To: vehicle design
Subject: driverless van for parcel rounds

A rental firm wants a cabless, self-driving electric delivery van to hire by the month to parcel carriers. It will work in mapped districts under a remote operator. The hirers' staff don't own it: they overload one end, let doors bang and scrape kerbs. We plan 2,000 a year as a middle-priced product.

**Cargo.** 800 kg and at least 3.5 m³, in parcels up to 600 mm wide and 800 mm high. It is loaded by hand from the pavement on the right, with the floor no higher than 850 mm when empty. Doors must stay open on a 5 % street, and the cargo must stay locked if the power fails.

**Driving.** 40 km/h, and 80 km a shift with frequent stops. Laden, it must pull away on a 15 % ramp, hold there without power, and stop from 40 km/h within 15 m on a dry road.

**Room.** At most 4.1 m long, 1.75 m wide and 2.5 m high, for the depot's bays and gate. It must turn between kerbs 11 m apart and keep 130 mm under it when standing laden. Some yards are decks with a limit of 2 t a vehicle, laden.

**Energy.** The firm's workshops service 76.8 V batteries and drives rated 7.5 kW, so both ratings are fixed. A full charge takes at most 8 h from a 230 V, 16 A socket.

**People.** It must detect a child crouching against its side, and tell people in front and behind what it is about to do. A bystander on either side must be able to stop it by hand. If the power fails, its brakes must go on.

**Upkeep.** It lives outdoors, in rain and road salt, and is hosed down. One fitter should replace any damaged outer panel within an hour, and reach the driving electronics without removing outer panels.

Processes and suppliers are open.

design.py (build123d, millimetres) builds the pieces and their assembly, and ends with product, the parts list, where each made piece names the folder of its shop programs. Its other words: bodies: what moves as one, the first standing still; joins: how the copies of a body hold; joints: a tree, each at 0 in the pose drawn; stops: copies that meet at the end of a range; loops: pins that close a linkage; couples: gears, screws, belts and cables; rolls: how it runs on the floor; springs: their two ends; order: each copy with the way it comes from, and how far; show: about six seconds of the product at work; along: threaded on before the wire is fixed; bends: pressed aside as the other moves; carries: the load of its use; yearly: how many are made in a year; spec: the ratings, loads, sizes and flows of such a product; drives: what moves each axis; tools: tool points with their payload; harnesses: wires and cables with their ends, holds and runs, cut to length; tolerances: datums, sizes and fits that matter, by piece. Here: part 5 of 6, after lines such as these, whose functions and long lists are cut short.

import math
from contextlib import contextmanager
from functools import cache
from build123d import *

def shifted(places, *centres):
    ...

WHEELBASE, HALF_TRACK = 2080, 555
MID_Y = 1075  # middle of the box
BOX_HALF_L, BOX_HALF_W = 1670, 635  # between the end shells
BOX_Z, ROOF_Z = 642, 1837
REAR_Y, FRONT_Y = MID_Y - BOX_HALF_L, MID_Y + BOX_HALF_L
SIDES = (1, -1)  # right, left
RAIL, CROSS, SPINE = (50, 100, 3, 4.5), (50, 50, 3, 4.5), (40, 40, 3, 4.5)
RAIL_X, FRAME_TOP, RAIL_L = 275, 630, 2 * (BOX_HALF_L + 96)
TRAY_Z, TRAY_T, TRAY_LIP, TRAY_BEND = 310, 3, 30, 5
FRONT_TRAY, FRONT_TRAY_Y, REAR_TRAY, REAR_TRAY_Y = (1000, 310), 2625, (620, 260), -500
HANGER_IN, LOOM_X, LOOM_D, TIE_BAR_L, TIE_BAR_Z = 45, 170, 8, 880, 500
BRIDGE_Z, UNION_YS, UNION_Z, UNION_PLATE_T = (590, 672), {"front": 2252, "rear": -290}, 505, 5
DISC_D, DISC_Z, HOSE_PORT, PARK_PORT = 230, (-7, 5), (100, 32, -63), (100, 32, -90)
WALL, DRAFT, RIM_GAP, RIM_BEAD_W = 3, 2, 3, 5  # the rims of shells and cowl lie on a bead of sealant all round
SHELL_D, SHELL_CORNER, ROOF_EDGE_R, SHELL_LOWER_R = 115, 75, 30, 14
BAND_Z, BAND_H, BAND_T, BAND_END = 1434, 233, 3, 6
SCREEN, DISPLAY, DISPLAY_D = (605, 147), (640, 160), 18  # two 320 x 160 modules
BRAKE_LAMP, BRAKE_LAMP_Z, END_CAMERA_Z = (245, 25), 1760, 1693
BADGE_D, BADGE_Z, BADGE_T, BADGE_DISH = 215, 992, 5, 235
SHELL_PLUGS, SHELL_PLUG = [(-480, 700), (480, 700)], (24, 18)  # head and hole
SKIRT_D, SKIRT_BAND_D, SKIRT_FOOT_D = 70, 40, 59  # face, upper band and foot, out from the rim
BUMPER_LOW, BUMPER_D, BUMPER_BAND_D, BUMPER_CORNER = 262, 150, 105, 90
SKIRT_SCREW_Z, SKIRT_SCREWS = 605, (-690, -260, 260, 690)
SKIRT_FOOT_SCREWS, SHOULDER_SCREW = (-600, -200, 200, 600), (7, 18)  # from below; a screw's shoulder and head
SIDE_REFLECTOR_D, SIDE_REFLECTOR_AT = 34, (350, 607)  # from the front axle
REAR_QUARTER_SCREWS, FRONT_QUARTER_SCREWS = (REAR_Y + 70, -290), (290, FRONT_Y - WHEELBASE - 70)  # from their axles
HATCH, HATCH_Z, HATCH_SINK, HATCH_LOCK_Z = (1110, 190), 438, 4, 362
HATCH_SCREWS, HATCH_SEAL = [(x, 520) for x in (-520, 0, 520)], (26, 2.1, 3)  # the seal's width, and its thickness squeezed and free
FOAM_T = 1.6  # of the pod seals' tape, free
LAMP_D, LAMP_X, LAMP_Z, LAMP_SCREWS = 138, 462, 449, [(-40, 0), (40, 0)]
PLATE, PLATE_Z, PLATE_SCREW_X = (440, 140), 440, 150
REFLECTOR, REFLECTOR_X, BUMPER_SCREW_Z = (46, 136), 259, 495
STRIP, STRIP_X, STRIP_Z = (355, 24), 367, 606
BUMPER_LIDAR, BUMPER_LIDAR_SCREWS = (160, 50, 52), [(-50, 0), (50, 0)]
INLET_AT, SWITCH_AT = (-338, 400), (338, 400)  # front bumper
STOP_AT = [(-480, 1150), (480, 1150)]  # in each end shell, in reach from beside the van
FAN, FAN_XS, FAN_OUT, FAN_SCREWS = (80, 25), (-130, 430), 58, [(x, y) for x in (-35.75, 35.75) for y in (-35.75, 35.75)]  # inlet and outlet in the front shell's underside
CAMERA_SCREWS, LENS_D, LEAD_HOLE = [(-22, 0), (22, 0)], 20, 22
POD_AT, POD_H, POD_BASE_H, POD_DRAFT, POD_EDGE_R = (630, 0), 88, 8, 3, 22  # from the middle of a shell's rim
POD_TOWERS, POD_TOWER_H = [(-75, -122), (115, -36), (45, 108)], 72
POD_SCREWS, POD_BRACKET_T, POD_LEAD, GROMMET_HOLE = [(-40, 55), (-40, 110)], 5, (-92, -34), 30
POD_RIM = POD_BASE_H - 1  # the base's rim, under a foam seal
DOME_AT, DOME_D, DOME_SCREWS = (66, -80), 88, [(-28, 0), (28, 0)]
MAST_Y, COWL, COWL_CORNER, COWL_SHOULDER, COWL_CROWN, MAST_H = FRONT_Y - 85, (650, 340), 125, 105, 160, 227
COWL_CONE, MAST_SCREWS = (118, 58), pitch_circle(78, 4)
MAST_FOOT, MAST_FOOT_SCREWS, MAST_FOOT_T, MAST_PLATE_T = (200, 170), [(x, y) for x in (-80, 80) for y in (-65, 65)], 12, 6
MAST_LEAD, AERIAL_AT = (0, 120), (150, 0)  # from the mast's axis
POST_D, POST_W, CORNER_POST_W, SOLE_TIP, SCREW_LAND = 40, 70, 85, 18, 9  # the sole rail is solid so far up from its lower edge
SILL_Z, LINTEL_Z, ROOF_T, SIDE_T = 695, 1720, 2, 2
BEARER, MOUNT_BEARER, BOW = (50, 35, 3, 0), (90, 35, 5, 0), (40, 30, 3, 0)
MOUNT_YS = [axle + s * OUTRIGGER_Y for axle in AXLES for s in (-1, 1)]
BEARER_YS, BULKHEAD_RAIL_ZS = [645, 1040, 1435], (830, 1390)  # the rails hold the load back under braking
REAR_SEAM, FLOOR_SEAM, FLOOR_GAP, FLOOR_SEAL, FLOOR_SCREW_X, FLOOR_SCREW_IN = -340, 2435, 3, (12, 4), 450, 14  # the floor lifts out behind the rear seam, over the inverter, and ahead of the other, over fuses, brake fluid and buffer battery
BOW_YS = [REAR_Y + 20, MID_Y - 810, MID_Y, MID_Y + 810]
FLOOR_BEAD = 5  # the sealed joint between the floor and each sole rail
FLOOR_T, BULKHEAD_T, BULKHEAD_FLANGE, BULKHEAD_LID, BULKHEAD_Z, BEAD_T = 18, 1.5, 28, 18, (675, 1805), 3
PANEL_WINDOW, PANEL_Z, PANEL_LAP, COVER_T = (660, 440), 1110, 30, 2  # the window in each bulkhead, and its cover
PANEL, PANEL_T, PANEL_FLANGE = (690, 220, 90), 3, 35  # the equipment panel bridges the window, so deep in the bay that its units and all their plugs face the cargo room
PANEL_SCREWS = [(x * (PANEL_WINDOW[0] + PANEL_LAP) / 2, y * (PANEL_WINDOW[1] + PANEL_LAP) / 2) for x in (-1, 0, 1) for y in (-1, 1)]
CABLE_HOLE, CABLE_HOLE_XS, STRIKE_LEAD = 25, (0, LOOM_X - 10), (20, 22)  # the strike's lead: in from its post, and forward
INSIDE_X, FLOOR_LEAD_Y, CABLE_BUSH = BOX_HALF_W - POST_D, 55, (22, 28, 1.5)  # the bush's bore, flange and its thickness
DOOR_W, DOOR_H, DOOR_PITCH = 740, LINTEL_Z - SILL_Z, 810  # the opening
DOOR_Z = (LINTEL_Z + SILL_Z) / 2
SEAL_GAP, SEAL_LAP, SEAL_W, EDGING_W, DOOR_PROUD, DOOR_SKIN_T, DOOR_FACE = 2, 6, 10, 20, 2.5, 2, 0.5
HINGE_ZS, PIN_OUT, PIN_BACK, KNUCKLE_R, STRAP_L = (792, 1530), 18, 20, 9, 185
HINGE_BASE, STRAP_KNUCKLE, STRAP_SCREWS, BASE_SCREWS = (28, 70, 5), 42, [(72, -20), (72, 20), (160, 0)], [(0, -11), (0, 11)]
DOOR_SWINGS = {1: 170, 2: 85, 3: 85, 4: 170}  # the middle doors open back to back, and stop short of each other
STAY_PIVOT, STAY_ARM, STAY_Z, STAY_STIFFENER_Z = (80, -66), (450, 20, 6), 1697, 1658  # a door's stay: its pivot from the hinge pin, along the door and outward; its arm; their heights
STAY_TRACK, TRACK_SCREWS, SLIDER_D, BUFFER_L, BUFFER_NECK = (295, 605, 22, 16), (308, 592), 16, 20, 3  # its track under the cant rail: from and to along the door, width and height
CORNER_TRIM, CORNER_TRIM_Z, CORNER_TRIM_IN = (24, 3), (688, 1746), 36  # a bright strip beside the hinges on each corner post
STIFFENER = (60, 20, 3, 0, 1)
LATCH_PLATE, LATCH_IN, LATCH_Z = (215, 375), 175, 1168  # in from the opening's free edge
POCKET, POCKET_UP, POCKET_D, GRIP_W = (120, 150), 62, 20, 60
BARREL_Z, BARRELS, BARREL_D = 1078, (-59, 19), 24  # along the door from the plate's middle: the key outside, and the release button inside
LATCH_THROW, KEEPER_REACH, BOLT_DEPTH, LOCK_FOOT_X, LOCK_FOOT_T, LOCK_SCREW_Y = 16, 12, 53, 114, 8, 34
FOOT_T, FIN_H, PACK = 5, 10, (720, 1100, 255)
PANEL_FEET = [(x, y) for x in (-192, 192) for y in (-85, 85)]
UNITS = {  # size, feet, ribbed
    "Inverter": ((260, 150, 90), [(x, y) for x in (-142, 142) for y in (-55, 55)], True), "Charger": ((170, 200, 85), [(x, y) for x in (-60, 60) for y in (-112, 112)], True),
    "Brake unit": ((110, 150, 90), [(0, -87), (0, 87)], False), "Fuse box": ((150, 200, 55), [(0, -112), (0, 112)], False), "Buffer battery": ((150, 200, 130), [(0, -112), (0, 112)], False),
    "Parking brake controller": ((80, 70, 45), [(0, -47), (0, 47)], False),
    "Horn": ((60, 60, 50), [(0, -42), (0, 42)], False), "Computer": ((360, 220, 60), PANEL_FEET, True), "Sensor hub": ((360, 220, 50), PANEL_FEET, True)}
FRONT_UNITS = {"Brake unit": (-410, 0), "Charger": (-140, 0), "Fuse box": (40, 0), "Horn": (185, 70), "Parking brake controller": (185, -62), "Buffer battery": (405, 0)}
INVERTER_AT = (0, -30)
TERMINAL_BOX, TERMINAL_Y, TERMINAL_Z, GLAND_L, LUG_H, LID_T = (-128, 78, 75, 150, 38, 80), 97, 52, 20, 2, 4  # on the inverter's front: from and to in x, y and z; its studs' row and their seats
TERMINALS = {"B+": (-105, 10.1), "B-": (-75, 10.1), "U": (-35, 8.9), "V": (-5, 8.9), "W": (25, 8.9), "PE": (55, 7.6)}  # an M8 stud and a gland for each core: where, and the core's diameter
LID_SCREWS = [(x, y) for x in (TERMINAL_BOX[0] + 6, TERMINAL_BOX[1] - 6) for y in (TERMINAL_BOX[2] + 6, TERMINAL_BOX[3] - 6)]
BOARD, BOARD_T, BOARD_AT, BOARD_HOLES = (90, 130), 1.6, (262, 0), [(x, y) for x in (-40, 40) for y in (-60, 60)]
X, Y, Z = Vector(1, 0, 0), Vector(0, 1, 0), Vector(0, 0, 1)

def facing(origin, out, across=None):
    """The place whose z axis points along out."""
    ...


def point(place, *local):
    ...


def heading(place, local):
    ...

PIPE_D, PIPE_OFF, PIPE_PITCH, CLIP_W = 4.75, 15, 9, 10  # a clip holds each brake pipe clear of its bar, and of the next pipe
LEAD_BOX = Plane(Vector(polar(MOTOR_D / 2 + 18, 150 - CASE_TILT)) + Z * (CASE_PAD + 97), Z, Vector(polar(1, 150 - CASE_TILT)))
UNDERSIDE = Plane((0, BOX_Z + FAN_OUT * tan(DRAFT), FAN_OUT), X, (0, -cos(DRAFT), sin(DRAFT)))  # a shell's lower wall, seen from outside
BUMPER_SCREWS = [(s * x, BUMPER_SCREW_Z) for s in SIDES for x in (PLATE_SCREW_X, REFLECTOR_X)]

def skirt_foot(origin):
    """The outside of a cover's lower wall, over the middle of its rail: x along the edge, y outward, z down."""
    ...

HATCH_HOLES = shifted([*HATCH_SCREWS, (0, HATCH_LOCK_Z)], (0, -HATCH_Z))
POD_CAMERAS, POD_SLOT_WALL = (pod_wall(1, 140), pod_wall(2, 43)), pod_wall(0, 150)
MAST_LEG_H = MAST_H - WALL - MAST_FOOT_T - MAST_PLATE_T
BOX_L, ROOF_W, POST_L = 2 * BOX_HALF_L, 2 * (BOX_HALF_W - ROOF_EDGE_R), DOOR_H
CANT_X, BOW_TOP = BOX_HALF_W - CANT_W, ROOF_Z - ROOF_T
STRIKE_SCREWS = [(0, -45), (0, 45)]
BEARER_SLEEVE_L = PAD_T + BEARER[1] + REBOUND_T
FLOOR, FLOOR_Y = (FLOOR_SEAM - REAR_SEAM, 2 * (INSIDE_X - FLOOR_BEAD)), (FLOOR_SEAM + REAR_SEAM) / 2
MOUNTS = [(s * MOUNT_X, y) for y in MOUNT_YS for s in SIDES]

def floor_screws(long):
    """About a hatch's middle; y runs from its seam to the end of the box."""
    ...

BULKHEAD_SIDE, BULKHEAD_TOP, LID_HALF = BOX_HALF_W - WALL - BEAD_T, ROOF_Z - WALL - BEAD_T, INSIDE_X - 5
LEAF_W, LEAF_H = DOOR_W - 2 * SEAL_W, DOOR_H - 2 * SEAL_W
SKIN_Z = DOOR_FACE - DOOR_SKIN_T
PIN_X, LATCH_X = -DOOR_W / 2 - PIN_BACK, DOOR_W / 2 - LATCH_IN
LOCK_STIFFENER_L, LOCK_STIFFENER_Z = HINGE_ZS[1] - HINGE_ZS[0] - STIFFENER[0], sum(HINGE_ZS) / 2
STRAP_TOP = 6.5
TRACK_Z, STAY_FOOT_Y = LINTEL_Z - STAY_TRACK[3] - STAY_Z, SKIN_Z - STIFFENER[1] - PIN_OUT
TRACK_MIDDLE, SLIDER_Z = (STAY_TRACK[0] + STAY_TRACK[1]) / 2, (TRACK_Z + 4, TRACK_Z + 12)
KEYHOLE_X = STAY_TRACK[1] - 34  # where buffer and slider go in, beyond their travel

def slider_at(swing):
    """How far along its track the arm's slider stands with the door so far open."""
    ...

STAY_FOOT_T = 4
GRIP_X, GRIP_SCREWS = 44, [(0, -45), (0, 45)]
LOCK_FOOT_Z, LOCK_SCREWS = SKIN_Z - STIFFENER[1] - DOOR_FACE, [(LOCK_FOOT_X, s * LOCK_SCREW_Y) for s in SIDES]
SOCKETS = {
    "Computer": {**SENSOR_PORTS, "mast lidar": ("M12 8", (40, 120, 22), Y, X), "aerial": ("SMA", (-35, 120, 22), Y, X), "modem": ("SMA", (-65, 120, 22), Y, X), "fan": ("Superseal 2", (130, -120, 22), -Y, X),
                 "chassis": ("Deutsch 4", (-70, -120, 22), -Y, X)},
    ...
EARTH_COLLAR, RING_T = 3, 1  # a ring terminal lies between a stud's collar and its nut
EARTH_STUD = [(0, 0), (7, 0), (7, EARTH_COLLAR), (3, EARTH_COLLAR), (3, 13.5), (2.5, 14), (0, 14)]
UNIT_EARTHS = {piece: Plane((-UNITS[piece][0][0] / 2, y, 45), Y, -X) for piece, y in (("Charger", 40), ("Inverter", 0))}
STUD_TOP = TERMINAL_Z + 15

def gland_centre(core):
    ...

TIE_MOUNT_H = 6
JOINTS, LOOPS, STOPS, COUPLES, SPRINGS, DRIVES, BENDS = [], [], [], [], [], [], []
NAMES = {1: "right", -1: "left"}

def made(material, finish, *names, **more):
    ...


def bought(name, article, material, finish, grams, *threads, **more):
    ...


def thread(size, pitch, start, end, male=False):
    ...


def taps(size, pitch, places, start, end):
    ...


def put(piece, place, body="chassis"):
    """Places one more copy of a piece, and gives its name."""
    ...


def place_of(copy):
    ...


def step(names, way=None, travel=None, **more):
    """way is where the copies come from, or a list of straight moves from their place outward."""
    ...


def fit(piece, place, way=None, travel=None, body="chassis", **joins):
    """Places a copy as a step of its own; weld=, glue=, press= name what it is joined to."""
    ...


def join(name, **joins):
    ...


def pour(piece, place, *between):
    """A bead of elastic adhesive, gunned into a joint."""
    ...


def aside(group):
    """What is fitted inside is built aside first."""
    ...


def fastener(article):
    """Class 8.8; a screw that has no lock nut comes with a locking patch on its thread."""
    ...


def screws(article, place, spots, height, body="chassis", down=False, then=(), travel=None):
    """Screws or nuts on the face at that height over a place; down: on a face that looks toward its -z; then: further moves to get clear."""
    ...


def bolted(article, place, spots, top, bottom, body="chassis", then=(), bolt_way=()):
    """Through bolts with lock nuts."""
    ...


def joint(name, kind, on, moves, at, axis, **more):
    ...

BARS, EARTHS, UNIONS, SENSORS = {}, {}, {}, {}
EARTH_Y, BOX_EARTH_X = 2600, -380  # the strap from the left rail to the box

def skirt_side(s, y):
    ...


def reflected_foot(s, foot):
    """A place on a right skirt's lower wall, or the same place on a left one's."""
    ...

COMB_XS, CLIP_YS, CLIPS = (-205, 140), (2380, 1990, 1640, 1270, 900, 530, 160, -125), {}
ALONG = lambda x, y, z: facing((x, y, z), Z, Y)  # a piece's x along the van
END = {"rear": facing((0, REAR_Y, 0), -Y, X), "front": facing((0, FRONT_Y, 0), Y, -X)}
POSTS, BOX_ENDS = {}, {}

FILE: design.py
def panel_face(end):
    """The equipment panel's face, looking into the cargo room; its x is the other way round from its end's."""
    return END[end] * Pos(0, PANEL_Z, BULKHEAD_T + PANEL[2] - PANEL_T) * Rot(Y=180)


def build_panel(end, bulkhead):
    place, face = END[end] * Pos(0, PANEL_Z, BULKHEAD_T), panel_face(end)
    out = heading(place, Z)
    with aside(f"{end} panel"):
        panel = fit("Equipment panel", place)
        inserts = [put(fastener("STANDOFF M3x8"), face * Pos(-x, y, -PANEL_T)) for x, y in shifted(BOARD_HOLES, BOARD_AT)] + [put(fastener("CLINCH M6"), place * Pos(*p, PANEL[2])) for p in PANEL_FEET]
        for insert in step(inserts, out, 15):
            join(insert, press=panel)
    step(f"@{end} panel", out, 30)
    join(panel, weld=bulkhead)


def build_box():
    """The frame is MIG-welded in a jig, painted, and lowered onto its pads."""
    step([put("Body pad", Pos(x, y, BOX_Z)) for x, y in MOUNTS], Z, 30)
    with aside("box frame"):
        soles = step([put("Sole rail", facing((s * (INSIDE_X + POST_D / 2), MID_Y, (BOX_Z + SILL_Z) / 2), Z, Y * s)) for s in SIDES])
        bearers = [fit("Mount bearer" if y in MOUNT_YS else "Bearer", Pos(0, y, BOX_Z + BEARER[1] / 2), -Z, 80, weld=soles) for y in MOUNT_YS + BEARER_YS]
        bearers += [fit("Hatch bearer", Pos(0, y, BOX_Z + BEARER[1] / 2) * Rot(Z=turn), -Z, 80, weld=soles) for y, turn in ((REAR_SEAM, 180), (FLOOR_SEAM, 0))]
        bearers += [fit("End bearer", facing(point(place, 0, BOX_Z + BEARER[1] / 2, -BEARER[0] / 2), Z, heading(place, X)), -Z, 80, weld=soles) for place in END.values()]
        EARTHS["box"] = fit("Box earth stud", facing((BOX_EARTH_X, FRONT_Y - BEARER[0] / 2, BOX_Z), -Z, -Y), -Z, 20, weld=bearers[-1])
        corner = BOX_HALF_L - CORNER_POST_W / 2
        for s, sole in zip(SIDES, soles):
            kinds = ("Rear door post", "Latch post", "Hinge post", "Latch post", "Front door post") if s > 0 else ("Corner post", "Wall post", "Wall post", "Wall post", "Corner post")
            POSTS[s] = [fit(kind, facing((s * (INSIDE_X + POST_D / 2), MID_Y + y, DOOR_Z), X * s, Z), Z, 40, weld=sole) for kind, y in zip(kinds, (-corner, -DOOR_PITCH, 0, DOOR_PITCH, corner))]
        rails = {end: [fit("Load rail", Pos(point(place, 0, z, -BEARER[0] / 2)), heading(place, Z), 70, weld=[POSTS[s][k] for s in SIDES]) for z in BULKHEAD_RAIL_ZS] for (end, place), k in zip(END.items(), (0, -1))}
        cants = [fit("Cant rail", facing((s * BOX_HALF_W, MID_Y, LINTEL_Z), Z, -Y * s), Z, 40, weld=POSTS[s]) for s in SIDES]
        bows = [fit("Roof bow", Pos(0, y, BOW_TOP - BOW[1] / 2), Z, 60, weld=cants) for y in BOW_YS]
        bows += [fit("Mast bow", Pos(0, MAST_Y + y, BOW_TOP - BOW[1] / 2), Z, 60, weld=cants) for x, y in MAST_FOOT_SCREWS if x > 0]
        for k, (x, y) in enumerate(MOUNTS):  # their seats are bored in one jig after welding
            fit("Mount bush", Pos(x, y, BOX_Z), Z, 50, press=bearers[k // 2])
    step("@box frame", Z, 200)
    for place, bearer in zip(END.values(), bearers[-2:]):
        for bush in step([put("Cable bush", place * Pos(x, BOX_Z + BEARER[1] / 2, -BEARER[0]) * Rot(X=180)) for x in CABLE_HOLE_XS], heading(place, -Z), 60):
            join(bush, press=bearer)
    floor = fit("Floor", ALONG(0, FLOOR_Y, BOX_Z + BEARER[1]), -Y, BOX_L + 20, glue=bearers[:-2])
    for s, sole in zip(SIDES, soles):
        pour("Floor bead", ALONG(s * (INSIDE_X - FLOOR_BEAD / 2), FLOOR_Y, BOX_Z + BEARER[1]), floor, sole)
    for piece, z in (("Bearer sleeve", FRAME_TOP + BEARER_SLEEVE_L / 2), ("Rebound washer", BOX_Z + BEARER[1]), ("Cap washer", FRAME_TOP + BEARER_SLEEVE_L)):
        step([put(piece, Pos(x, y, z)) for x, y in MOUNTS], Z, 70)
    bolted("ISO10642 M10x130", Location(), MOUNTS, SILL_Z, FRAME_TOP - CROSS[1], bolt_way=[-Y * 130, X * 1100])
    for piece, seam, edge, under in (("Floor hatch", FLOOR_SEAM, FRONT_Y, bearers[-3::2]), ("Rear floor hatch", REAR_SEAM, REAR_Y, bearers[-4::2])):
        hatch, spots = Pos(0, (seam + edge) / 2, BOX_Z + BEARER[1]) * Rot(Z=180 * (edge < seam)), floor_screws(abs(edge - seam))
        for spot in spots:
            fit("Flush rivet nut", hatch * Pos(*spot), Z, 20, press=under[spot[1] > 0])
        with aside(piece.lower()):
            lid = fit(piece, hatch)
            fit(f"{piece} seal", hatch * Pos(Z=3), Z, 30, glue=lid)
        step("@" + piece.lower(), [Z * 30, heading(hatch, Y) * 400])
        screws("ISO10642 M6x30", hatch, spots, FLOOR_T)
    fit("Roof", ALONG(0, MID_Y, BOW_TOP), Z, 40, glue=cants + bows)
    walls = {}
    for (end, place), k in zip(END.items(), (0, -1)):
        BOX_ENDS[end] = [*soles, *cants, *(POSTS[s][k] for s in SIDES), bearers[-2 - k]]
        with aside(f"{end} bulkhead"):
            walls[end] = fit("Bulkhead", place)
            for nut in step([put(fastener("CLINCH M5"), place * Pos(x, y + PANEL_Z, BULKHEAD_T)) for x, y in PANEL_SCREWS], heading(place, Z), 10):
                join(nut, press=walls[end])
            build_panel(end, walls[end])
        step(f"@{end} bulkhead", heading(place, Z), 150)
        join(walls[end], glue=[*(POSTS[s][k] for s in SIDES), *rails[end], bows[k]])
    return walls, [*POSTS[-1], soles[1], cants[1]]


def fit_corner_trims():
    out = BOX_HALF_L - CORNER_POST_W + CORNER_TRIM_IN + CORNER_TRIM[0] / 2
    for s, corner in zip((-1, 1), POSTS[1][::4]):
        fit("Corner trim", facing((BOX_HALF_W, MID_Y + s * out, sum(CORNER_TRIM_Z) / 2), X, Z), X, 30, glue=corner)

def hang_door(number):
    """Doors 1 and 3 hinge at their rear edges, 2 and 4 at their front edges."""
    hand, body = (1, -1)[number % 2 == 0], f"door {number}"
    origin = Vector(BOX_HALF_W, MID_Y + (number - 2.5) * DOOR_PITCH, DOOR_Z)
    door = facing(origin, X, Y * hand)
    at = lambda x, height, z: door * Pos(x, hand * (height - DOOR_Z), z)
    for height in HINGE_ZS:
        base = fit("Hinge base", at(PIN_X, height, 0), X, 40)
        screws("ISO10642 M6x16", place_of(base), BASE_SCREWS, HINGE_BASE[2])
    bases = [f"Hinge base-{2 * number - k}" for k in (1, 0)]
    with aside(body):
        skin = fit("Door skin", facing(origin + X * (SKIN_Z + DOOR_SKIN_T / 2), X * hand, Y * hand), body=body)
        edges = [(door * Rot(Z=90 * k) * Pos(0, -(LEAF_H, LEAF_W)[k % 2] / 2), k % 2) for k in range(4)]
        frame = [fit(("Door rail", "Door stile")[tall], place, heading(place, -Y), 40, body, glue=skin) for place, tall in edges]
        seals = [fit(("Short seal", "Long seal")[tall], place, heading(place, -Y), 40, body, glue=edging) for (place, tall), edging in zip(edges, frame)]
        caps = [put("Corner cap", place * Pos(-(LEAF_W, LEAF_H)[tall] / 2, 0, DOOR_PROUD), body) for place, tall in edges]
        for cap, edging in zip(step(caps, X, 20), frame):
            join(cap, glue=edging)
        straps = []
        for height in HINGE_ZS:
            fit("Door stiffener", at(0, height, SKIN_Z - STIFFENER[1] / 2), -X, 50, body, glue=skin)
            straps.append(fit("Hinge strap", at(PIN_X, height, 0), X, 40, body))
            fit("Hinge bush", at(PIN_X, height, PIN_OUT) * Rot(X=90), Z, 50, body, press=straps[-1])
            screws("ISO7380 M6x20", at(PIN_X, height, 0), STRAP_SCREWS, STRAP_TOP, body)
        fit("Door stiffener", at(0, STAY_STIFFENER_Z, SKIN_Z - STIFFENER[1] / 2) * Rot(X=180), -X, 50, body, glue=skin)
        plate = fit("Latch plate " + "AB"[hand < 0], facing(origin + Vector(DOOR_FACE, hand * LATCH_X, LATCH_Z - DOOR_Z), X, Y), X, 40, body, glue=skin)
        grip = fit("Door grip", at(LATCH_X + GRIP_X, LATCH_Z + POCKET_UP, DOOR_FACE + WALL - POCKET_D), X, 40, body)
        fit("Grip backing", place_of(grip) * Pos(-GRIP_X, 0, -2 * WALL), -X, 40, body)
        screws("TAPPING 3.5x16", place_of(grip), GRIP_SCREWS, -2 * WALL, body, down=True)
        upright = facing(point(door, LATCH_X + LOCK_FOOT_X, hand * (LOCK_STIFFENER_Z - DOOR_Z), SKIN_Z - STIFFENER[1] / 2), -X, Z)
        fit("Lock stiffener", upright, -X, 50, body, glue=skin)
        lock, bolt = step([put("Door lock", at(LATCH_X, BARREL_Z, DOOR_FACE), body), put("Lock bolt", at(LATCH_X, BARREL_Z, DOOR_FACE), f"bolt {number}")], -X, 50)
        screws("ISO7380 M6x16", place_of(lock), LOCK_SCREWS, LOCK_FOOT_Z - LOCK_FOOT_T, body, down=True)
    step("@" + body, X, 100)
    for height, base in zip(HINGE_ZS, bases):
        fit(fastener("ISO2338 8x70"), Pos(point(at(PIN_X, height - HINGE_BASE[1] / 2, PIN_OUT), 0, 0, 0)), Z, 80, press=base)  # stainless
    joint(body, "hinge", "chassis", body, point(door, PIN_X, 0, PIN_OUT), Z * -hand, range=[0, DOOR_SWINGS[number]], holds_by=[bolt, f"Door strike-{(number + 1) // 2}"], after={f"latch {number}": LATCH_THROW})
    joint(f"latch {number}", "slide", body, f"bolt {number}", place_of(lock).position, Y * -hand, range=[0, LATCH_THROW], holds_by="hand")  # the lock's own spring throws the bolt
    STOPS.append({"joint": body, "at": 0, "between": [seals[1], POSTS[1][1 if number < 3 else 3]]})
    fit_stay(number, hand, at)


def fit_stay(number, hand, at):
    """From the cargo room, with the door shut. Its friction holds the door against a slope or a breeze, and its buffer ends the swing."""
    door, body, swing = f"door {number}", f"stay {number}", DOOR_SWINGS[number]
    along = lambda x, z=0: facing(point(at(PIN_X + x, STAY_Z + z, PIN_OUT + STAY_PIVOT[1]), 0, 0, 0), Z, Y * hand)
    pivot, clear = along(STAY_PIVOT[0]), [-Z * 120, -X * 1300]
    track, limit = fit("Stay track", along(TRACK_MIDDLE), clear), slider_at(swing) - (SLIDER_D + BUFFER_L) / 2
    screws("ISO10642 M6x25", place_of(track), [(x - TRACK_MIDDLE, 0) for x in TRACK_SCREWS], TRACK_Z, down=True, then=clear)
    buffer = fit("Stay buffer", along(limit, SLIDER_Z[0] - 0.1), [Y * hand * (KEYHOLE_X - limit), *clear])
    screws("ISO4026 M6x10", along(limit), [(0, 0)], SLIDER_Z[1] + 0.1 - 10, down=True, then=clear)
    bracket, arm = step([put(f"{NAMES[hand].title()} stay bracket", pivot, door), put("Stay arm", pivot, body)], [Y * hand * (KEYHOLE_X - slider_at(0)), -Z * 20, -X * 60, *clear])
    screws("ISO7380 M6x16", at(PIN_X, STAY_STIFFENER_Z, PIN_OUT), STRAP_SCREWS, STAY_FOOT_Y - STAY_FOOT_T, door, down=True, then=clear)
    joint(body, "hinge", door, body, pivot.position, Z, holds_by=[arm, bracket])
    LOOPS.append({"between": ["chassis", body], "at": list(point(pivot, STAY_ARM[0], 0, SLIDER_Z[0])), "axis": list(Z), "type": "slot", "along": list(Y)})
    STOPS.append({"joint": door, "at": swing, "between": [arm, buffer]})


def fit_strike(y):
    place = facing((INSIDE_X, y, BARREL_Z), -X, Z)
    clear = [-X * 150, Y * 250, -X * 1200]
    strike = fit("Door strike", place, [Z * 130, *clear])
    screws("ISO7380 M6x16", place, [spot[::-1] for spot in STRIKE_SCREWS], FOOT_T, then=clear)
    return strike


def fit_camera(place):
    """From behind its wall, on two screws."""
    camera = fit("Camera", place * Pos(Z=-WALL), heading(place, -Z), 12)
    screws("ISO7380 M4x8", place, CAMERA_SCREWS, 0)
    return camera


def fit_end(end, bulkhead):
    """The end shell with its band, display and camera, bonded over the bulkhead's three flanges."""
    place = END[end]
    out, fitted = heading(place, Z), {}
    with aside(f"{end} shell"):
        shell = fitted["shell"] = fit(f"{end.title()} shell", place)
        fitted["display"] = fit("Display", place * Pos(0, BAND_Z, SHELL_D - DISPLAY_D), out, 60, glue=shell)
        fit("Band", place * Pos(0, BAND_Z), out, 130, glue=shell)
        fit("Badge", place * Pos(0, BADGE_Z, SHELL_D - BADGE_T), out, 20, glue=shell)
        fitted["camera"] = fit_camera(place * Pos(0, END_CAMERA_Z, SHELL_D))
        for k, spot in enumerate(STOP_AT):
            fitted["stop", k] = fit("Stop button", place * Pos(*spot, SHELL_D), out, 70)
            fit("Stop button nut", place * Pos(*spot, SHELL_D - WALL - 6), -out, 70)
        if end == "rear":
            fitted["brake lamp"] = fit("Brake lamp", place * Pos(0, BRAKE_LAMP_Z, SHELL_D), out, 40, glue=shell)
            for spot in SHELL_PLUGS:
                fit("Shell plug", place * Pos(*spot, SHELL_D), out, 20, snap=shell)
        else:
            for piece, x in zip(("Filter fan", "Outlet filter"), FAN_XS):
                vent = place * UNDERSIDE.location * Pos(x, 0)
                fitted[piece] = fit(piece, vent * Pos(Z=-WALL) * Rot(X=180), [Z * 10, -out * 120])
                screws("ISO7380 M4x8", vent, FAN_SCREWS, 0)
    step(f"@{end} shell", out, 150)
    flanges = [("Side bead", Pos(s * BULKHEAD_SIDE, sum(BULKHEAD_Z) / 2) * Rot(Z=-90 * s)) for s in SIDES] + [("Top bead", Pos(0, BULKHEAD_TOP))]
    for piece, flange in flanges:
        pour(piece, place * flange, bulkhead, shell)
    pour("Rim bead", place, shell, "Roof-1", *BOX_ENDS[end])
    for s in SIDES:
        hand = "AB"[s < 0]
        pod = Pos(point(place, s * POD_AT[0], ROOF_Z, 0)) * Rot(Z=180 * (end == "front"))
        flip = lambda places: [(s * x, y) for x, y in places]
        with aside(f"{end} pod base {hand}"):
            base = fit(f"Pod base {hand}", pod)
            turned_over = lambda low, high: pod * (Pos(Z=low) if s > 0 else Pos(Z=high) * Rot(Y=180))
            fit("Pod bracket", turned_over(WALL, WALL + POD_BRACKET_T), Z, POD_H)
            fit("Pod seal", turned_over(POD_RIM, POD_RIM + FOAM_T), Z, POD_H, glue=base)
            dome = pod * Pos(*flip([DOME_AT])[0])
            fitted["dome", s] = fit("Dome lidar", dome, -Z, 60)
            screws("ISO7380 M4x16", dome, DOME_SCREWS, WALL + POD_BRACKET_T)
        step(f"@{end} pod base {hand}", Z, 80)
        screws("ISO7380 M6x20", pod, flip(POD_SCREWS), WALL + POD_BRACKET_T)  # set in sealant, as they pass the roof
        fitted["grommet", s] = fit("Grommet", pod * Pos(*flip([POD_LEAD])[0], WALL), Z, 30, press=base)
        with aside(f"{end} pod cover {hand}"):
            fit(f"Pod cover {hand}", pod)
            for k, wall in enumerate(POD_CAMERAS):
                mirror_x = lambda v: Vector(s * v.X, v.Y, v.Z)
                fitted["camera", s, k] = fit_camera(pod * facing(mirror_x(wall.origin), mirror_x(wall.z_dir), mirror_x(wall.x_dir) * s))
        step(f"@{end} pod cover {hand}", Z, 100)
        screws("TAPPING 3.5x13", pod, flip(POD_TOWERS), POD_TOWER_H - WALL, down=True, then=[-Z * POD_TOWER_H])
    return fitted


def fit_mast(shell):
    """Built aside, and screwed to the roof bows from the cargo room."""
    mast = Pos(0, MAST_Y, ROOF_Z)
    grommet = fit("Grommet", mast * Pos(*MAST_LEAD, -0.5), Z, 30, press=shell)
    with aside("mast"):
        foot = fit("Mast foot", mast)
        legs = [fit("Mast leg", mast * facing((s * 22, 0, MAST_FOOT_T), X * s, Y * s), Z, 30, weld=foot) for s in SIDES]
        fit("Mast head", mast * Pos(Z=MAST_FOOT_T + MAST_LEG_H), Z, 30, weld=legs)
        cowl = fit("Cowl", mast, Z, MAST_H + 10)
        aerial = fit("Satellite aerial", mast * Pos(*AERIAL_AT, COWL_CROWN), Z, 40, glue=cowl)
        lidar = fit("Mast lidar", mast * Pos(Z=MAST_H), Z, 50)
        screws("ISO4762 M5x16", mast, MAST_SCREWS, MAST_FOOT_T + MAST_LEG_H, down=True, travel=MAST_H + 10)
    step("@mast", Z, 60)
    pour("Cowl bead", mast, cowl, "Roof-1", shell)
    screws("ISO4762 M8x16", mast, MAST_FOOT_SCREWS, -ROOF_T - BOW[2], down=True, then=[-Z * 300, -Y * 300, -X * 800])
    return {"mast lidar": lidar, "aerial": aerial, "mast grommet": grommet}


def fit_bumper(end):
    place = END[end]
    out, face, fitted = heading(place, Z), place * Pos(Z=BUMPER_D), {}
    with aside(f"{end} bumper"):
        cover = fit(f"{end.title()} bumper", place)
        for s in SIDES:
            fitted["lamp", s] = fit("Tail lamp" if end == "rear" else "Headlamp", face * Pos(s * LAMP_X, LAMP_Z), out, 50)
            screws("ISO7380 M5x12", face * Pos(s * LAMP_X, LAMP_Z), LAMP_SCREWS, -WALL, down=True)
            fitted["strip", s] = fit("Indicator strip", place * Pos(s * STRIP_X, STRIP_Z, BUMPER_BAND_D), out, 60, glue=cover)
        fitted["lidar"] = fit("Bumper lidar", place * Pos(0, STRIP_Z, BUMPER_BAND_D), out, 70)
        screws("ISO7380 M5x12", place_of(fitted["lidar"]), BUMPER_LIDAR_SCREWS, -WALL, down=True)
        if end == "front":
            fitted["switch"] = fit("Power switch", face * Pos(*SWITCH_AT), out, 70)
            fit("Power switch nut", face * Pos(*SWITCH_AT, -WALL - 6), -out, 70)
            fitted["inlet"] = fit("Charging inlet", face * Pos(*INLET_AT), out, 70)
            fit("Inlet nut", face * Pos(*INLET_AT, -WALL - 6), -out, 70)
    step(f"@{end} bumper", out, 180)
    fit("Number plate", face * Pos(0, PLATE_Z), out, 20)
    screws("ISO7380 M6x12", face, [p for p in BUMPER_SCREWS if abs(p[0]) == PLATE_SCREW_X], 1.5)
    step([put("Red reflector" if end == "rear" else "White reflector", face * Pos(s * REFLECTOR_X, PLATE_Z)) for s in SIDES], out, 20)
    screws("ISO7380 M6x16", face, [p for p in BUMPER_SCREWS if abs(p[0]) == REFLECTOR_X], 6)
    return fitted


def fit_skirts(s):
    side = NAMES[s].title()
    for piece, y, along in ((f"{side} skirt", WHEELBASE / 2, SKIRT_SCREWS), (f"{side} rear quarter", 0, REAR_QUARTER_SCREWS), (f"{side} front quarter", WHEELBASE, FRONT_QUARTER_SCREWS)):
        place = skirt_side(s, y)
        skirt, foot = fit(piece, place, X * s, 100), place * reflected_foot(s, skirt_foot(y))
        step([put("Shoulder screw", place * Pos(s * x, SKIRT_SCREW_Z, SKIRT_BAND_D)) for x in along], X * s, 16)
        step([put("Shoulder screw", foot * Pos(x, 0)) for x in (SKIRT_FOOT_SCREWS if "skirt" in piece else [0])], heading(foot, Z), 16)
        if "front" in piece:
            fit("Side reflector", place * Pos(s * SIDE_REFLECTOR_AT[0], SIDE_REFLECTOR_AT[1], SKIRT_BAND_D), X * s, 20, glue=skirt)
        if piece == "Right skirt":
            hatch = place * Pos(0, HATCH_Z, SKIRT_D - HATCH_SINK)
            for nut in step([put("Rivet nut", hatch * Pos(*spot)) for spot in HATCH_HOLES], X, 20):
                join(nut, press=skirt)  # set with pliers, which bulge its shank behind the wall
            with aside("hatch"):
                lid = fit("Service hatch", hatch * Pos(Z=HATCH_SEAL[1]))
                fit("Hatch seal", hatch * Pos(Z=HATCH_SEAL[1] - HATCH_SEAL[2]), -X, 30, glue=lid)
            step("@hatch", X, 30)
            screws("ISO7380 M5x16", hatch, HATCH_HOLES, HATCH_SEAL[1] + 2)


# ---------------------------------------------------------------- electric units
bought("Camera", "automotive camera 1080p, 120 degrees, power over coax, IP67, with face gasket", "aluminium", "black plastic", 60, *taps(4, 0.7, CAMERA_SCREWS, 0, -5))
bought("Display", "LED message display 640 x 160, 12 V 30 W, with switched CAN terminator", "PC", "#a8898c plastic", 1400)
bought("Brake lamp", "LED high brake lamp 12 V 3 W", "PC", "#4a2026 plastic", 70)
bought("Indicator strip", "LED indicator strip 12 V 4 W", "PC", "#b9c0c8 plastic", 80)
bought("Tail lamp", "round LED stop and tail lamp 138 mm, 12 V 6 W", "PC", "#c8283a plastic", 260, *taps(5, 0.8, LAMP_SCREWS, 0, 11))
bought("Headlamp", "round LED headlamp 138 mm, 12 V 18 W", "PC", "#eef2f5 plastic", 420, *taps(5, 0.8, LAMP_SCREWS, 0, 11))
bought("Red reflector", "red reflex reflector 46 x 136", "acrylic", "#7c1f2b plastic", 35)
bought("White reflector", "white reflex reflector 46 x 136", "acrylic", "#dfe3e6 plastic", 35)
bought("Bumper lidar", "solid-state lidar 12 V 12 W, Ethernet", "aluminium", "#151c2e plastic", 650, *taps(5, 0.8, BUMPER_LIDAR_SCREWS, 0, 11))
bought("Dome lidar", "hemispherical blind-spot lidar 12 V 8 W, Ethernet", "aluminium", "#101216 plastic", 420, *taps(4, 0.7, DOME_SCREWS, 0, -10))
bought("Mast lidar", "spinning 32-line lidar 12 V 12 W, Ethernet, with rain cap", "aluminium", "#181b20 paint", 900, *taps(5, 0.8, MAST_SCREWS, 0, 10))
bought("Satellite aerial", "roof aerial for GNSS and 4G/5G, two SMA, adhesive base", "ASA", "white plastic", 150)
bought("Grommet", "rubber cable grommet 30 x 24", "rubber EPDM", "black rubber", 5)  # grommets, bushes and the floor's two holes are plugged with butyl round their cables
bought("Cable bush", "rubber cable sleeve 25 x 22 x 51, with flange", "rubber EPDM", "black rubber", 7)
STOP, INLET = "sealed vehicle stop switch IP67, latching red mushroom, two NC contacts, Deutsch socket", "charging inlet 230 V 16 A with sprung cap"
bought("Stop button", STOP, "PA6", "red plastic", 56, thread(22, 1.5, (0, 0, -13), (0, 0, -0.5), True))
bought("Stop button nut", STOP, "PA6", "grey plastic", 4, thread(22, 1.5, (0, 0, 0), (0, 0, 6)))
KEY_SWITCH = "sealed key switch IP67, 22 mm, off and on, M12 socket"
bought("Power switch", KEY_SWITCH, "zinc", "chrome", 60, thread(22, 1.5, (0, 0, -13), (0, 0, -0.5), True))
bought("Power switch nut", KEY_SWITCH, "PA6", "grey plastic", 4, thread(22, 1.5, (0, 0, 0), (0, 0, 6)))
bought("Filter fan", "filter fan 80 x 25, IP55, 12 V 3 W, 60 m3/h", "PBT-GF30", "black plastic", 130, *taps(4, 0.7, FAN_SCREWS, 0, 8))
bought("Outlet filter", "outlet filter 80 x 12, IP55", "PBT-GF30", "black plastic", 45, *taps(4, 0.7, FAN_SCREWS, 0, 8))
bought("Charging inlet", INLET, "PA6", "black plastic", 140, thread(44, 1.5, (0, 0, -15), (0, 0, -0.5), True))
bought("Inlet nut", INLET, "PA6", "black plastic", 8, thread(44, 1.5, (0, 0, 0), (0, 0, 6)))
bought("Battery pack", "lithium iron phosphate pack 76.8 V 20 kWh with manager, protection, thermistors, 150 A main fuse, 50 A charge fuse, precharge, contactors, interlock, insulation monitor, service disconnect, two 35 mm2 output leads, vehicle CAN and charge CAN", "steel", "dark grey paint", 180000)
for name, article, grams in (
        ("Brake unit", "electro-hydraulic brake unit 12 V, two circuits 10 MPa, with reservoir, anti-lock valves, four wheel speed inputs and a 1 kJ capacitor reserve that applies both circuits when supply is lost, CAN", 5000),
        ("Parking brake controller", "parking brake controller 12 V, two channels, CAN, with a capacitor reserve that applies both when supply, CAN or the stop loop is lost", 450),
        ("Computer", "driving computer 12 V 100 W with inertial unit, satellite receiver, modem, remote stop, fan output and two CAN channels, the chassis one terminated", 4600),
        ("Sensor hub", "camera and lidar hub 12 V 40 W, Ethernet", 2600)):
    bought(name, article, "aluminium", "aluminium", grams)
INVERTER = "motor inverter 76.8 V, 120 A rated, 300 A peak in the phases, 200 A for 10 s from the pack, with a sealed and interlocked box of M8 terminals, resolver input, earth stud, terminated CAN"
EARTH_THREADS = {name: thread(6, 1, *(plane.from_local_coords((0, 0, z)) for z in (EARTH_COLLAR, EARTH_STUD[-1][1])), True) for name, plane in UNIT_EARTHS.items()}
bought("Inverter", INVERTER, "aluminium", "aluminium", 5900, EARTH_THREADS["Inverter"], *taps(5, 0.8, LID_SCREWS, TERMINAL_BOX[5], TERMINAL_BOX[5] - 12),
       *(thread(8, 1.25, (x, TERMINAL_Y, TERMINAL_Z), (x, TERMINAL_Y, STUD_TOP), True) for x, _ in TERMINALS.values()))
bought("Terminal lid", INVERTER, "aluminium", "aluminium", 165)
bought("Charger", "isolated on-board charger 230 V 3.3 kW with 16 A input fuse, earth stud and 13.8 V 80 A converter, CAN", "aluminium", "aluminium", 7000, EARTH_THREADS["Charger"])
for name, material, finish, grams in (("Earth stud", "steel", "zinc steel", 6), ("Box earth stud", "aluminium", "aluminium", 2)):
    bought(name, f"{material} earthing weld stud M6 x 14 with collar", material, finish, grams, thread(6, 1, (0, 0, EARTH_COLLAR), (0, 0, EARTH_STUD[-1][1]), True))
bought("Fuse box", "sealed 12 V fuse box with keyed main relay: battery and converter 100 A, steering 60 A, brakes 25 A, computer 15 A, three of 10 A, five of 5 A", "PA6-GF30", "black plastic", 1200)
bought("Buffer battery", "lithium iron phosphate buffer battery 12.8 V 40 Ah, 120 A, with protection, thermistor and a second outlet fused at 10 A", "ABS", "grey plastic", 5200)
bought("Horn", "electronic horn 12 V 12 W", "ABS", "black plastic", 150)
bought("Door strike", "double electric door strike 12 V 6 W, locked without power, with door switches", "zinc", "zinc steel", 600)
bought("Tie mount", "adhesive cable tie mount 28 x 28", "PA6", "black plastic", 2)
made("FR4", "green", "Zone controller")


def fit_tray_units():
    spots = {**{piece: (x, y + FRONT_TRAY_Y) for piece, (x, y) in FRONT_UNITS.items()}, "Inverter": (INVERTER_AT[0], INVERTER_AT[1] + REAR_TRAY_Y)}
    for piece, (x, y) in spots.items():
        place = Pos(x, y, TRAY_Z + TRAY_T)
        out = X * 250 if piece == "Buffer battery" else Y * math.copysign(480, y)
        fit(piece, place, [Z * (70 if piece == "Parking brake controller" else TRAY_LIP + 5), out])
        bolted("ISO4017 M6x20", place, UNITS[piece][1], FOOT_T, -TRAY_T, bolt_way=[Z * 120, out])


def close_terminals():
    """The lugs of the traction and motor cables are nutted down, and the lid is screwed on."""
    inverter = place_of("Inverter-1")
    screws("ISO7040 M8", inverter, [(x, TERMINAL_Y) for x, _ in TERMINALS.values()], TERMINAL_Z + LUG_H, travel=45, then=[Y * 90])
    fit("Terminal lid", inverter * Pos(Z=TERMINAL_BOX[5]), [Z * 40, Y * 100])
    screws("ISO7380 M5x12", inverter, LID_SCREWS, TERMINAL_BOX[5] + LID_T, then=[Y * 110, -Z * 300])


def earth_places():
    """Each earth stud's copy and place; its wire leaves along x."""
    return {**{name: (stud, place_of(stud)) for name, stud in EARTHS.items()},
            **{piece.lower(): (f"{piece}-1", place_of(f"{piece}-1") * plane.location * Rot(Z=180 * (piece == "Charger"))) for piece, plane in UNIT_EARTHS.items()}}


def fit_earth_nuts():
    for name, (_, place) in earth_places().items():
        screws("ISO7040 M6", place, [(0, 0)], EARTH_COLLAR + RING_T, then={"tray": [Z * 120, -X * 500], "rear tray": [Z * 120, -Y * 400]}.get(name, []))


def way_out(end):
    """From a bulkhead's window into the cargo room, and out at the side."""
    return [heading(END[end], -Z) * 350, -X * 1100]


def fit_electronics(end):
    """A zone controller and the computer or hub go in through the window, and come out the same way once they are unplugged."""
    face = panel_face(end)
    board = fit("Zone controller", face * Pos(-BOARD_AT[0], BOARD_AT[1], 8 - PANEL_T), way_out(end))
    screws("ISO7045 M3x6", place_of(board), BOARD_HOLES, BOARD_T, then=way_out(end))
    computer = fit("Computer" if end == "front" else "Sensor hub", face, way_out(end))
    screws("ISO7380 M6x12", face, PANEL_FEET, FOOT_T, then=way_out(end))
    return {"board": board, "computer": computer}


def fit_service_cover(end):
    place = END[end] * Pos(0, PANEL_Z, -COVER_T)
    fit("Service cover", place, way_out(end))
    screws("ISO7380 M5x12", place, PANEL_SCREWS, 0, down=True, then=way_out(end))


# ---------------------------------------------------------------- wiring
MOUNT_SPOTS = {**{("corner", s): (s * 470, 1690, -s * 0.6) for s in SIDES}, **{("side", s): (s * 170, 1440, -s * 0.5) for s in SIDES}, "top": (0, 1570, 0), "centre": (0, 1420, 0),
               **{("foot", x): (x, 790, 0) for x in CABLE_HOLE_XS}, "low": (-230, 810, 4), **{("stop", k): (0.9 * x, 960, -x / 800) for k, (x, _) in enumerate(STOP_AT)}}  # across, height, and how far the bundle leans
END_SPOTS = {"rear": {"lamp": (120, 1600, 0.6)}, "front": {}}
TIE_MOUNTS = {}


def fit_tie_mounts():
    for (end, place), post in zip(END.items(), POSTS[1][1::2]):
        mounts = {(end, key): put("Tie mount", place * facing((x, z, BULKHEAD_T), Z, (lean, -1, 0))) for key, (x, z, lean) in (MOUNT_SPOTS | END_SPOTS[end]).items()}
        for mount in step(mounts.values(), heading(place, Z), 20):
            join(mount, glue=BULKHEADS[end])
        TIE_MOUNTS.update(mounts)
        TIE_MOUNTS[end, "post"] = fit("Tie mount", facing((INSIDE_X, place_of(post).position.Y + 18, 850), -X, -Z), -X, 20, glue=post)


def socket(copy, name="lead", **more):
    plug, at, out, row = SOCKETS[copy.rpartition("-")[0]][name]
    place = place_of(copy)
    return {"on": copy, "by": plug, "at": list(point(place, *at)), "out": list(heading(place, out)), "row": list(heading(place, row)), **more}


def mount_tie(key, radius):
    place = place_of(TIE_MOUNTS[key])
    return {"tie": TIE_MOUNTS[key], "at": list(point(place, 0, 0, TIE_MOUNT_H + radius)), "along": list(heading(place, X))}


def bar_tie(bar, along, side, radius):
    """A tie round a bar, so far along the van or across it; the bundle lies on the given side."""
    place = place_of(BARS[bar])
    way = heading(place, X)
    return {"tie": BARS[bar], "at": list(place.position + way * (along - place.position.dot(way)) + side.normalized() * (LOOM_D / 2 + radius)), "along": list(way)}


def breakout(at, along):
    return {"at": list(at), "along": list(along)}


def splice(*place):
    """Ultrasonic splices under glue-lined shrink, in a bundle that lies along a bar."""
    return {"by": "splice", "pitch": 4, **{key: value for key, value in bar_tie(*place).items() if key != "tie"}}


def braided(*via, colour=""):
    return {"via": list(via), "cover": f"{colour} braid".strip()}


def ready_made(kind, d, a, b, amps):
    return {"kind": kind, "d": d, "from": a, "to": b, "amps": amps}


def coax(a, b):
    return ready_made("coax", 2.8, a, b, 0.3)


def ethernet(a, b):
    return ready_made("Ethernet and power cable", 5, a, b, 1)


def pair(plus, minus, a, b, size, amps, colours=("red", "black")):
    """Two wires between pins given as (end, first pin)."""
    return [[net, f"{a[0]}.{a[1] + k}", f"{b[0]}.{b[1] + k}", f"{size} {colour}", amps] for k, (net, colour) in enumerate(zip((plus, minus), colours))]


def twisted(a, b, mm2, amps, cores):
    """Thin-wall cores, given as net and colour, twisted together between pins given as (end, first pin)."""
    core_d = {0.35: 1.6, 0.5: 1.7, 1.25: 2.3, 2: 2.7}[mm2]
    return {"kind": f"{len(cores)}x{mm2} twisted {'CAN ' * any('CAN' in net for net in cores)}cable", "d": round(core_d * {2: 2, 3: 2.15, 4: 2.4}[len(cores)], 1), "from": a[0], "to": b[0],
            "cores": [[net, str(a[1] + k), str(b[1] + k), colour, amps] for k, (net, colour) in enumerate(cores.items())]}


def interlock(a, b):
    """A loop through the plugs: pulling one opens the pack's contactors."""
    return pair("INTERLOCK", "INTERLOCK return", (a, 3), (b, 3), "AWG20 600 V", 0.05, ("white", "white"))


def at_terminals(cores, fork, lengths):
    """The ends, holds and runs of cores that part at a fork and pass their glands to lugs on the inverter's studs."""
    inverter, wall = place_of("Inverter-1"), TERMINAL_BOX[3] + GLAND_L / 2
    ends = {core: {"on": "Inverter-1", "by": "ring M8", "at": list(point(inverter, TERMINALS[core][0], TERMINAL_Y, TERMINAL_Z)), "out": list(Y), "row": list(Z), "fitted_in_place": True} for core in cores}
    glands = {f"gland {core}": {"by": "Inverter-1", "at": list(point(inverter, gland_centre(core)[0], wall, gland_centre(core)[1])), "along": list(Y)} for core in cores}
    return ends, glands | {"fork": breakout(fork, Y + Z)}, [["fork", length, f"gland {core}", wall - TERMINAL_Y - 11, core] for core, length in zip(cores, lengths)]


def power_harnesses():
    inboard, orange = X - Z, ("orange", "orange")
    lugs, glands, tails = at_terminals(("B+", "B-"), (-105, -275, 440), (126, 131))
    yield {"name": "Traction", "after": "Inverter-1", "ends": {"pack": socket(BATTERY, "traction", pitch=14), **lugs}, "holds": {**{f"t{y}": bar_tie(-1, y, inboard, 10) for y in (180, 0, -190)}, **glands},
           "runs": [braided("pack", 410, "t180", 185, "t0", 195, "t-190", 180, "fork", colour="orange"), *tails], "wires": [[core, f"pack.{k}", f"{core}.1", "35 mm2 silicone orange", 100] for k, core in enumerate(lugs, 1)]}
    motor = place_of("Motor stator-1") * LEAD_BOX.location
    gland = lambda x: {"on": "Motor stator-1", "at": list(point(motor, x, 0, 12)), "out": list(heading(motor, Z)), "row": list(heading(motor, X))}
    lugs, glands, tails = at_terminals(("U", "V", "W", "PE"), (25, -265, 445), (155, 145, 140, 145))
    yield {"name": "Motor", "after": "Inverter-1", "ends": {"motor": {**gland(-14), "by": "lead", "pitch": 10}, **lugs}, "holds": glands, "runs": [braided("motor", 430, [90, -150, 520], "fork", colour="orange"), *tails],
           "wires": [*([net, f"motor.{k}", f"{net}.1", "25 mm2 silicone orange", 100] for k, net in enumerate("UVW", 1)), ["PE", "motor.4", "PE.1", "16 mm2 silicone green-yellow"]]}
    yield {"name": "Resolver", "after": "Inverter-1", "ends": {"motor": {**gland(46), "by": "M12 8"}, "inverter": socket("Inverter-1", "resolver")}, "runs": [["motor", 520, [160, -150, 500], "inverter"]],
           "cables": [ready_made("8x0.14 screened robot cable", 6, "motor", "inverter", 0.1)]}
    yield {"name": "Charge", "after": "Inverter-1", "ends": {"charger": socket("Charger-1", "charge", keyed="coding C, orange"), "pack": socket(BATTERY, "charge")}, "holds": {f"t{y}": bar_tie(-1, y, inboard, 6) for y in (2400, 2170, 1940)},
           "runs": [braided("charger", 220, "t2400", 235, "t2170", 235, "t1940", 290, "pack", colour="orange")], "wires": [*pair("C+", "C-", ("charger", 1), ("pack", 1), "10 mm2 silicone", 40, orange), *interlock("charger", "pack")]}
    yield {"name": "Mains", "after": "Inverter-1", "ends": {"inlet": socket("Charging inlet-1"), "charger": socket("Charger-1", "mains")}, "holds": {f"t{x}": bar_tie("front", x, -Z, 5) for x in (70, -30)},
           "runs": [["inlet", 385, [290, 2775, 445], [170, 2745, 465], "t70", 105, "t-30", 170, "charger"]],
           "cables": [{"kind": "3x2.5 rubber cable", "d": 10, "from": "inlet", "to": "charger", "cores": [["L", "1", "1", "brown", 15], ["N", "2", "2", "blue", 15], ["PE", "3", "3", "green-yellow", 0]]}]}
    for name, source, port, way, coding in (("Converter", socket("Charger-1", "converter", pitch=8), "converter", [180], "A"), ("Buffer", socket("Buffer battery-1", "poles", pitch=8), "battery", [360, [310, 2660, 505], [240, 2665, 510]], "B")):
        yield {"name": name, "after": "Inverter-1", "ends": {"source": source, "fuses": socket("Fuse box-1", port, keyed=f"coding {coding}")},
               "runs": [braided("source", *way, "fuses")], "wires": [wire for pin in (1, 3) for wire in pair("+12V", "GND", ("source", pin), ("fuses", pin), "10 mm2 silicone", 40)]}  # two contacts share each pole
    yield {"name": "Parking supply", "after": "Inverter-1", "ends": {"battery": socket("Buffer battery-1", "parking"), "controller": socket("Parking brake controller-1", "power")},
           "runs": [braided("battery", 235, [300, 2578, 495], "controller")], "wires": pair("+12V parking", "GND", ("battery", 1), ("controller", 1), "1.5 mm2", 4)}


def earth_straps():
    """From the inverter's case and the charger's, which the mains earth reaches, to the chassis, and on to the box."""
    rings = {name: {"on": copy, "by": "ring M6", "at": list(point(place, 0, 0, EARTH_COLLAR)), "out": list(heading(place, X)), "row": list(heading(place, Z))} for name, (copy, place) in earth_places().items()}
    for name, a, b, length in (("Charger earth", "charger", "tray", 120), ("Inverter earth", "inverter", "rear tray", 125), ("Box earth", "rail", "box", 160)):
        yield {"name": name, "after": "@box frame", "ends": {a: rings[a], b: rings[b]}, "runs": [[a, length, b]], "wires": [["PE", f"{a}.1", f"{b}.1", "4 mm2 flex green-yellow"]]}


def caliper_port(caliper, up, port, plug):
    return {"on": caliper, "by": plug, "at": list(point(place_of(caliper), port[0], up * port[1], port[2])), "out": [0, 0, 1], "row": [0, 1, 0]}


PIPE_LENGTHS = {("rear", -1): (346, 175, 243), ("front", -1): (318, 359), ("rear", 1): (291, 170, 243), ("front", 1): (264, 342)}  # to the first comb, from the last, and from the last clip


def clip_hold(clip, seat=0):
    place = place_of(CLIPS[clip])
    return {"by": CLIPS[clip], "at": list(point(place, PIPE_OFF + seat * PIPE_PITCH, 0, 0)), "along": list(heading(place, Z))}

def brake_lines():
    """Steel pipes are bent to shape and clipped to the bare frame, each on its own way to a union at its wheel; a short hose goes on from there."""
    for k, (s, axle) in enumerate((s, axle) for s in SIDES[::-1] for axle in ("rear", "front")):
        side, rear, level = NAMES[s], axle == "rear", 486 - k * PIPE_PITCH
        ends = {"unit": socket("Brake unit-1", f"pipe {k}", after="Inverter-1"), "union": socket(UNIONS[axle, s], "pipe")}
        holds = {f"comb {x}": clip_hold(("inner front", x), 3 - k) for x in COMB_XS[:1 + (s > 0)]}
        (x0, y0, _), (x1, y1, z1) = ends["unit"]["at"], list(holds.values())[-1]["at"]
        turn, lengths = x1 + 25 + 20 * (not rear), PIPE_LENGTHS[axle, s]
        run = ["unit", lengths[0], [x0, y0, level], [-250, y0 - 10, level], [COMB_XS[0] - 28, y1, z1], f"comb {COMB_XS[0]}", *[COMB_XS[1] - COMB_XS[0], f"comb {COMB_XS[1]}"] * (s > 0), lengths[1], [turn, y1, z1]]
        if rear:
            holds |= {f"clip {y}": clip_hold((s, y)) for y in CLIP_YS}
            x, _, z = holds[f"clip {CLIP_YS[0]}"]["at"]
            run += [[turn, y1 - 45, z1 + 22], [x, CLIP_YS[0] + 35, z], f"clip {CLIP_YS[0]}", *(item for a, b in zip(CLIP_YS, CLIP_YS[1:]) for item in (a - b, f"clip {b}")), lengths[2], [x, UNION_YS[axle] + 70, z]]
        else:
            run.append([turn, y1 - 70, z1 + 12])
        run += [[s * 180, UNION_YS[axle], UNION_Z], "union"]
        yield {"name": f"{axle.title()} {side} brake pipe", "after": "Union nut-4", "ends": ends, "holds": holds, "runs": [{"via": run, "dressed": True}],
               "cables": [{"kind": "steel brake pipe, 0.7 wall", "d": PIPE_D, "from": "unit", "to": "union"}]}
        caliper, up, length, way = (REAR_CALIPERS[s], -s, 410, [s * 420, -200, 450]) if rear else (FRONT_CALIPERS[s], s, 350, [s * 400, 2205, 445])
        port = caliper_port(caliper, up, HOSE_PORT, "fitting") | {"exit": list(Vector(-s, -rear, 0.5).normalized())}  # a banjo, turned away from the wheel
        yield {"name": f"{axle.title()} {side} brake hose", "after": "Inverter-1", "ends": {"union": socket(UNIONS[axle, s], "hose"), "caliper": port}, "runs": [["union", length, way, "caliper"]],
               "cables": [{"kind": "brake hose", "d": 7, "from": "union", "to": "caliper"}]}


def wheel_leads():
    """To the four speed sensors and the two parking actuators."""
    ends = {"speeds": socket("Brake unit-1", "speeds"), "actuators": socket("Parking brake controller-1", "actuators")}
    holds = {"left": bar_tie("inner front", -330, Z - Y, 4), "right": bar_tie("inner front", 90, Z - Y, 4)}
    runs, wires, cables = [braided("speeds", 210, "left", 425, "right"), braided("actuators", 230, [200, 2490, 460], [160, 2455, 500], "right")], [], []
    for k, s in enumerate(SIDES):
        side, ys = NAMES[s], (2395, 1950, 1600, 1230, 860, 490, 120, -310)
        holds |= {f"{side} {y}": bar_tie(s, y, X * s * 0.4 - Z, 4) for y in ys}
        ends |= {f"park {side}": caliper_port(REAR_CALIPERS[s], -s, PARK_PORT, "Superseal 2") | {"keyed": "coding B"}, **{f"{axle} {side}": socket(SENSORS[axle, s]) for axle in UNION_YS}}
        runs += [braided(side, 190 - s * 30, f"{side} {ys[0]}"), *([f"{side} {a}", a - b + 3, f"{side} {b}"] for a, b in zip(ys, ys[1:])),
                 [f"{side} {ys[0]}", 565, [s * 230, 2250, 480], [s * 330, 2225, 450], [s * 420, 2185, 340], f"front {side}"],
                 [f"{side} {ys[-1]}", 540, [s * 215, -350, 500], [s * 290, -310, 460], [s * 405, -170, 430], f"park {side}"], [f"{side} {ys[-2]}", 545, [s * 230, 80, 510], [s * 350, 55, 470], [s * 425, 0, 400], f"rear {side}"]]
        wires += pair(f"PARK {side}+", f"PARK {side}-", ("actuators", 2 * k + 1), (f"park {side}", 1), "1.5 mm2 flex", 2, ("violet", "grey"))
        for n, axle in enumerate(UNION_YS):
            cores = [[f"SPEED {axle} {side}{sign}", str(4 * k + 2 * n + pin), str(pin), colour, 0.02] for pin, sign, colour in ((1, "+", "brown"), (2, "-", "blue"))]
            cables.append({"kind": "2x0.5 twisted robot cable", "d": 4, "from": "speeds", "to": f"{axle} {side}", "cores": cores})
    return {"name": "Wheel leads", "after": "Inverter-1", "ends": ends, "holds": holds, "runs": runs, "wires": wires, "cables": cables}
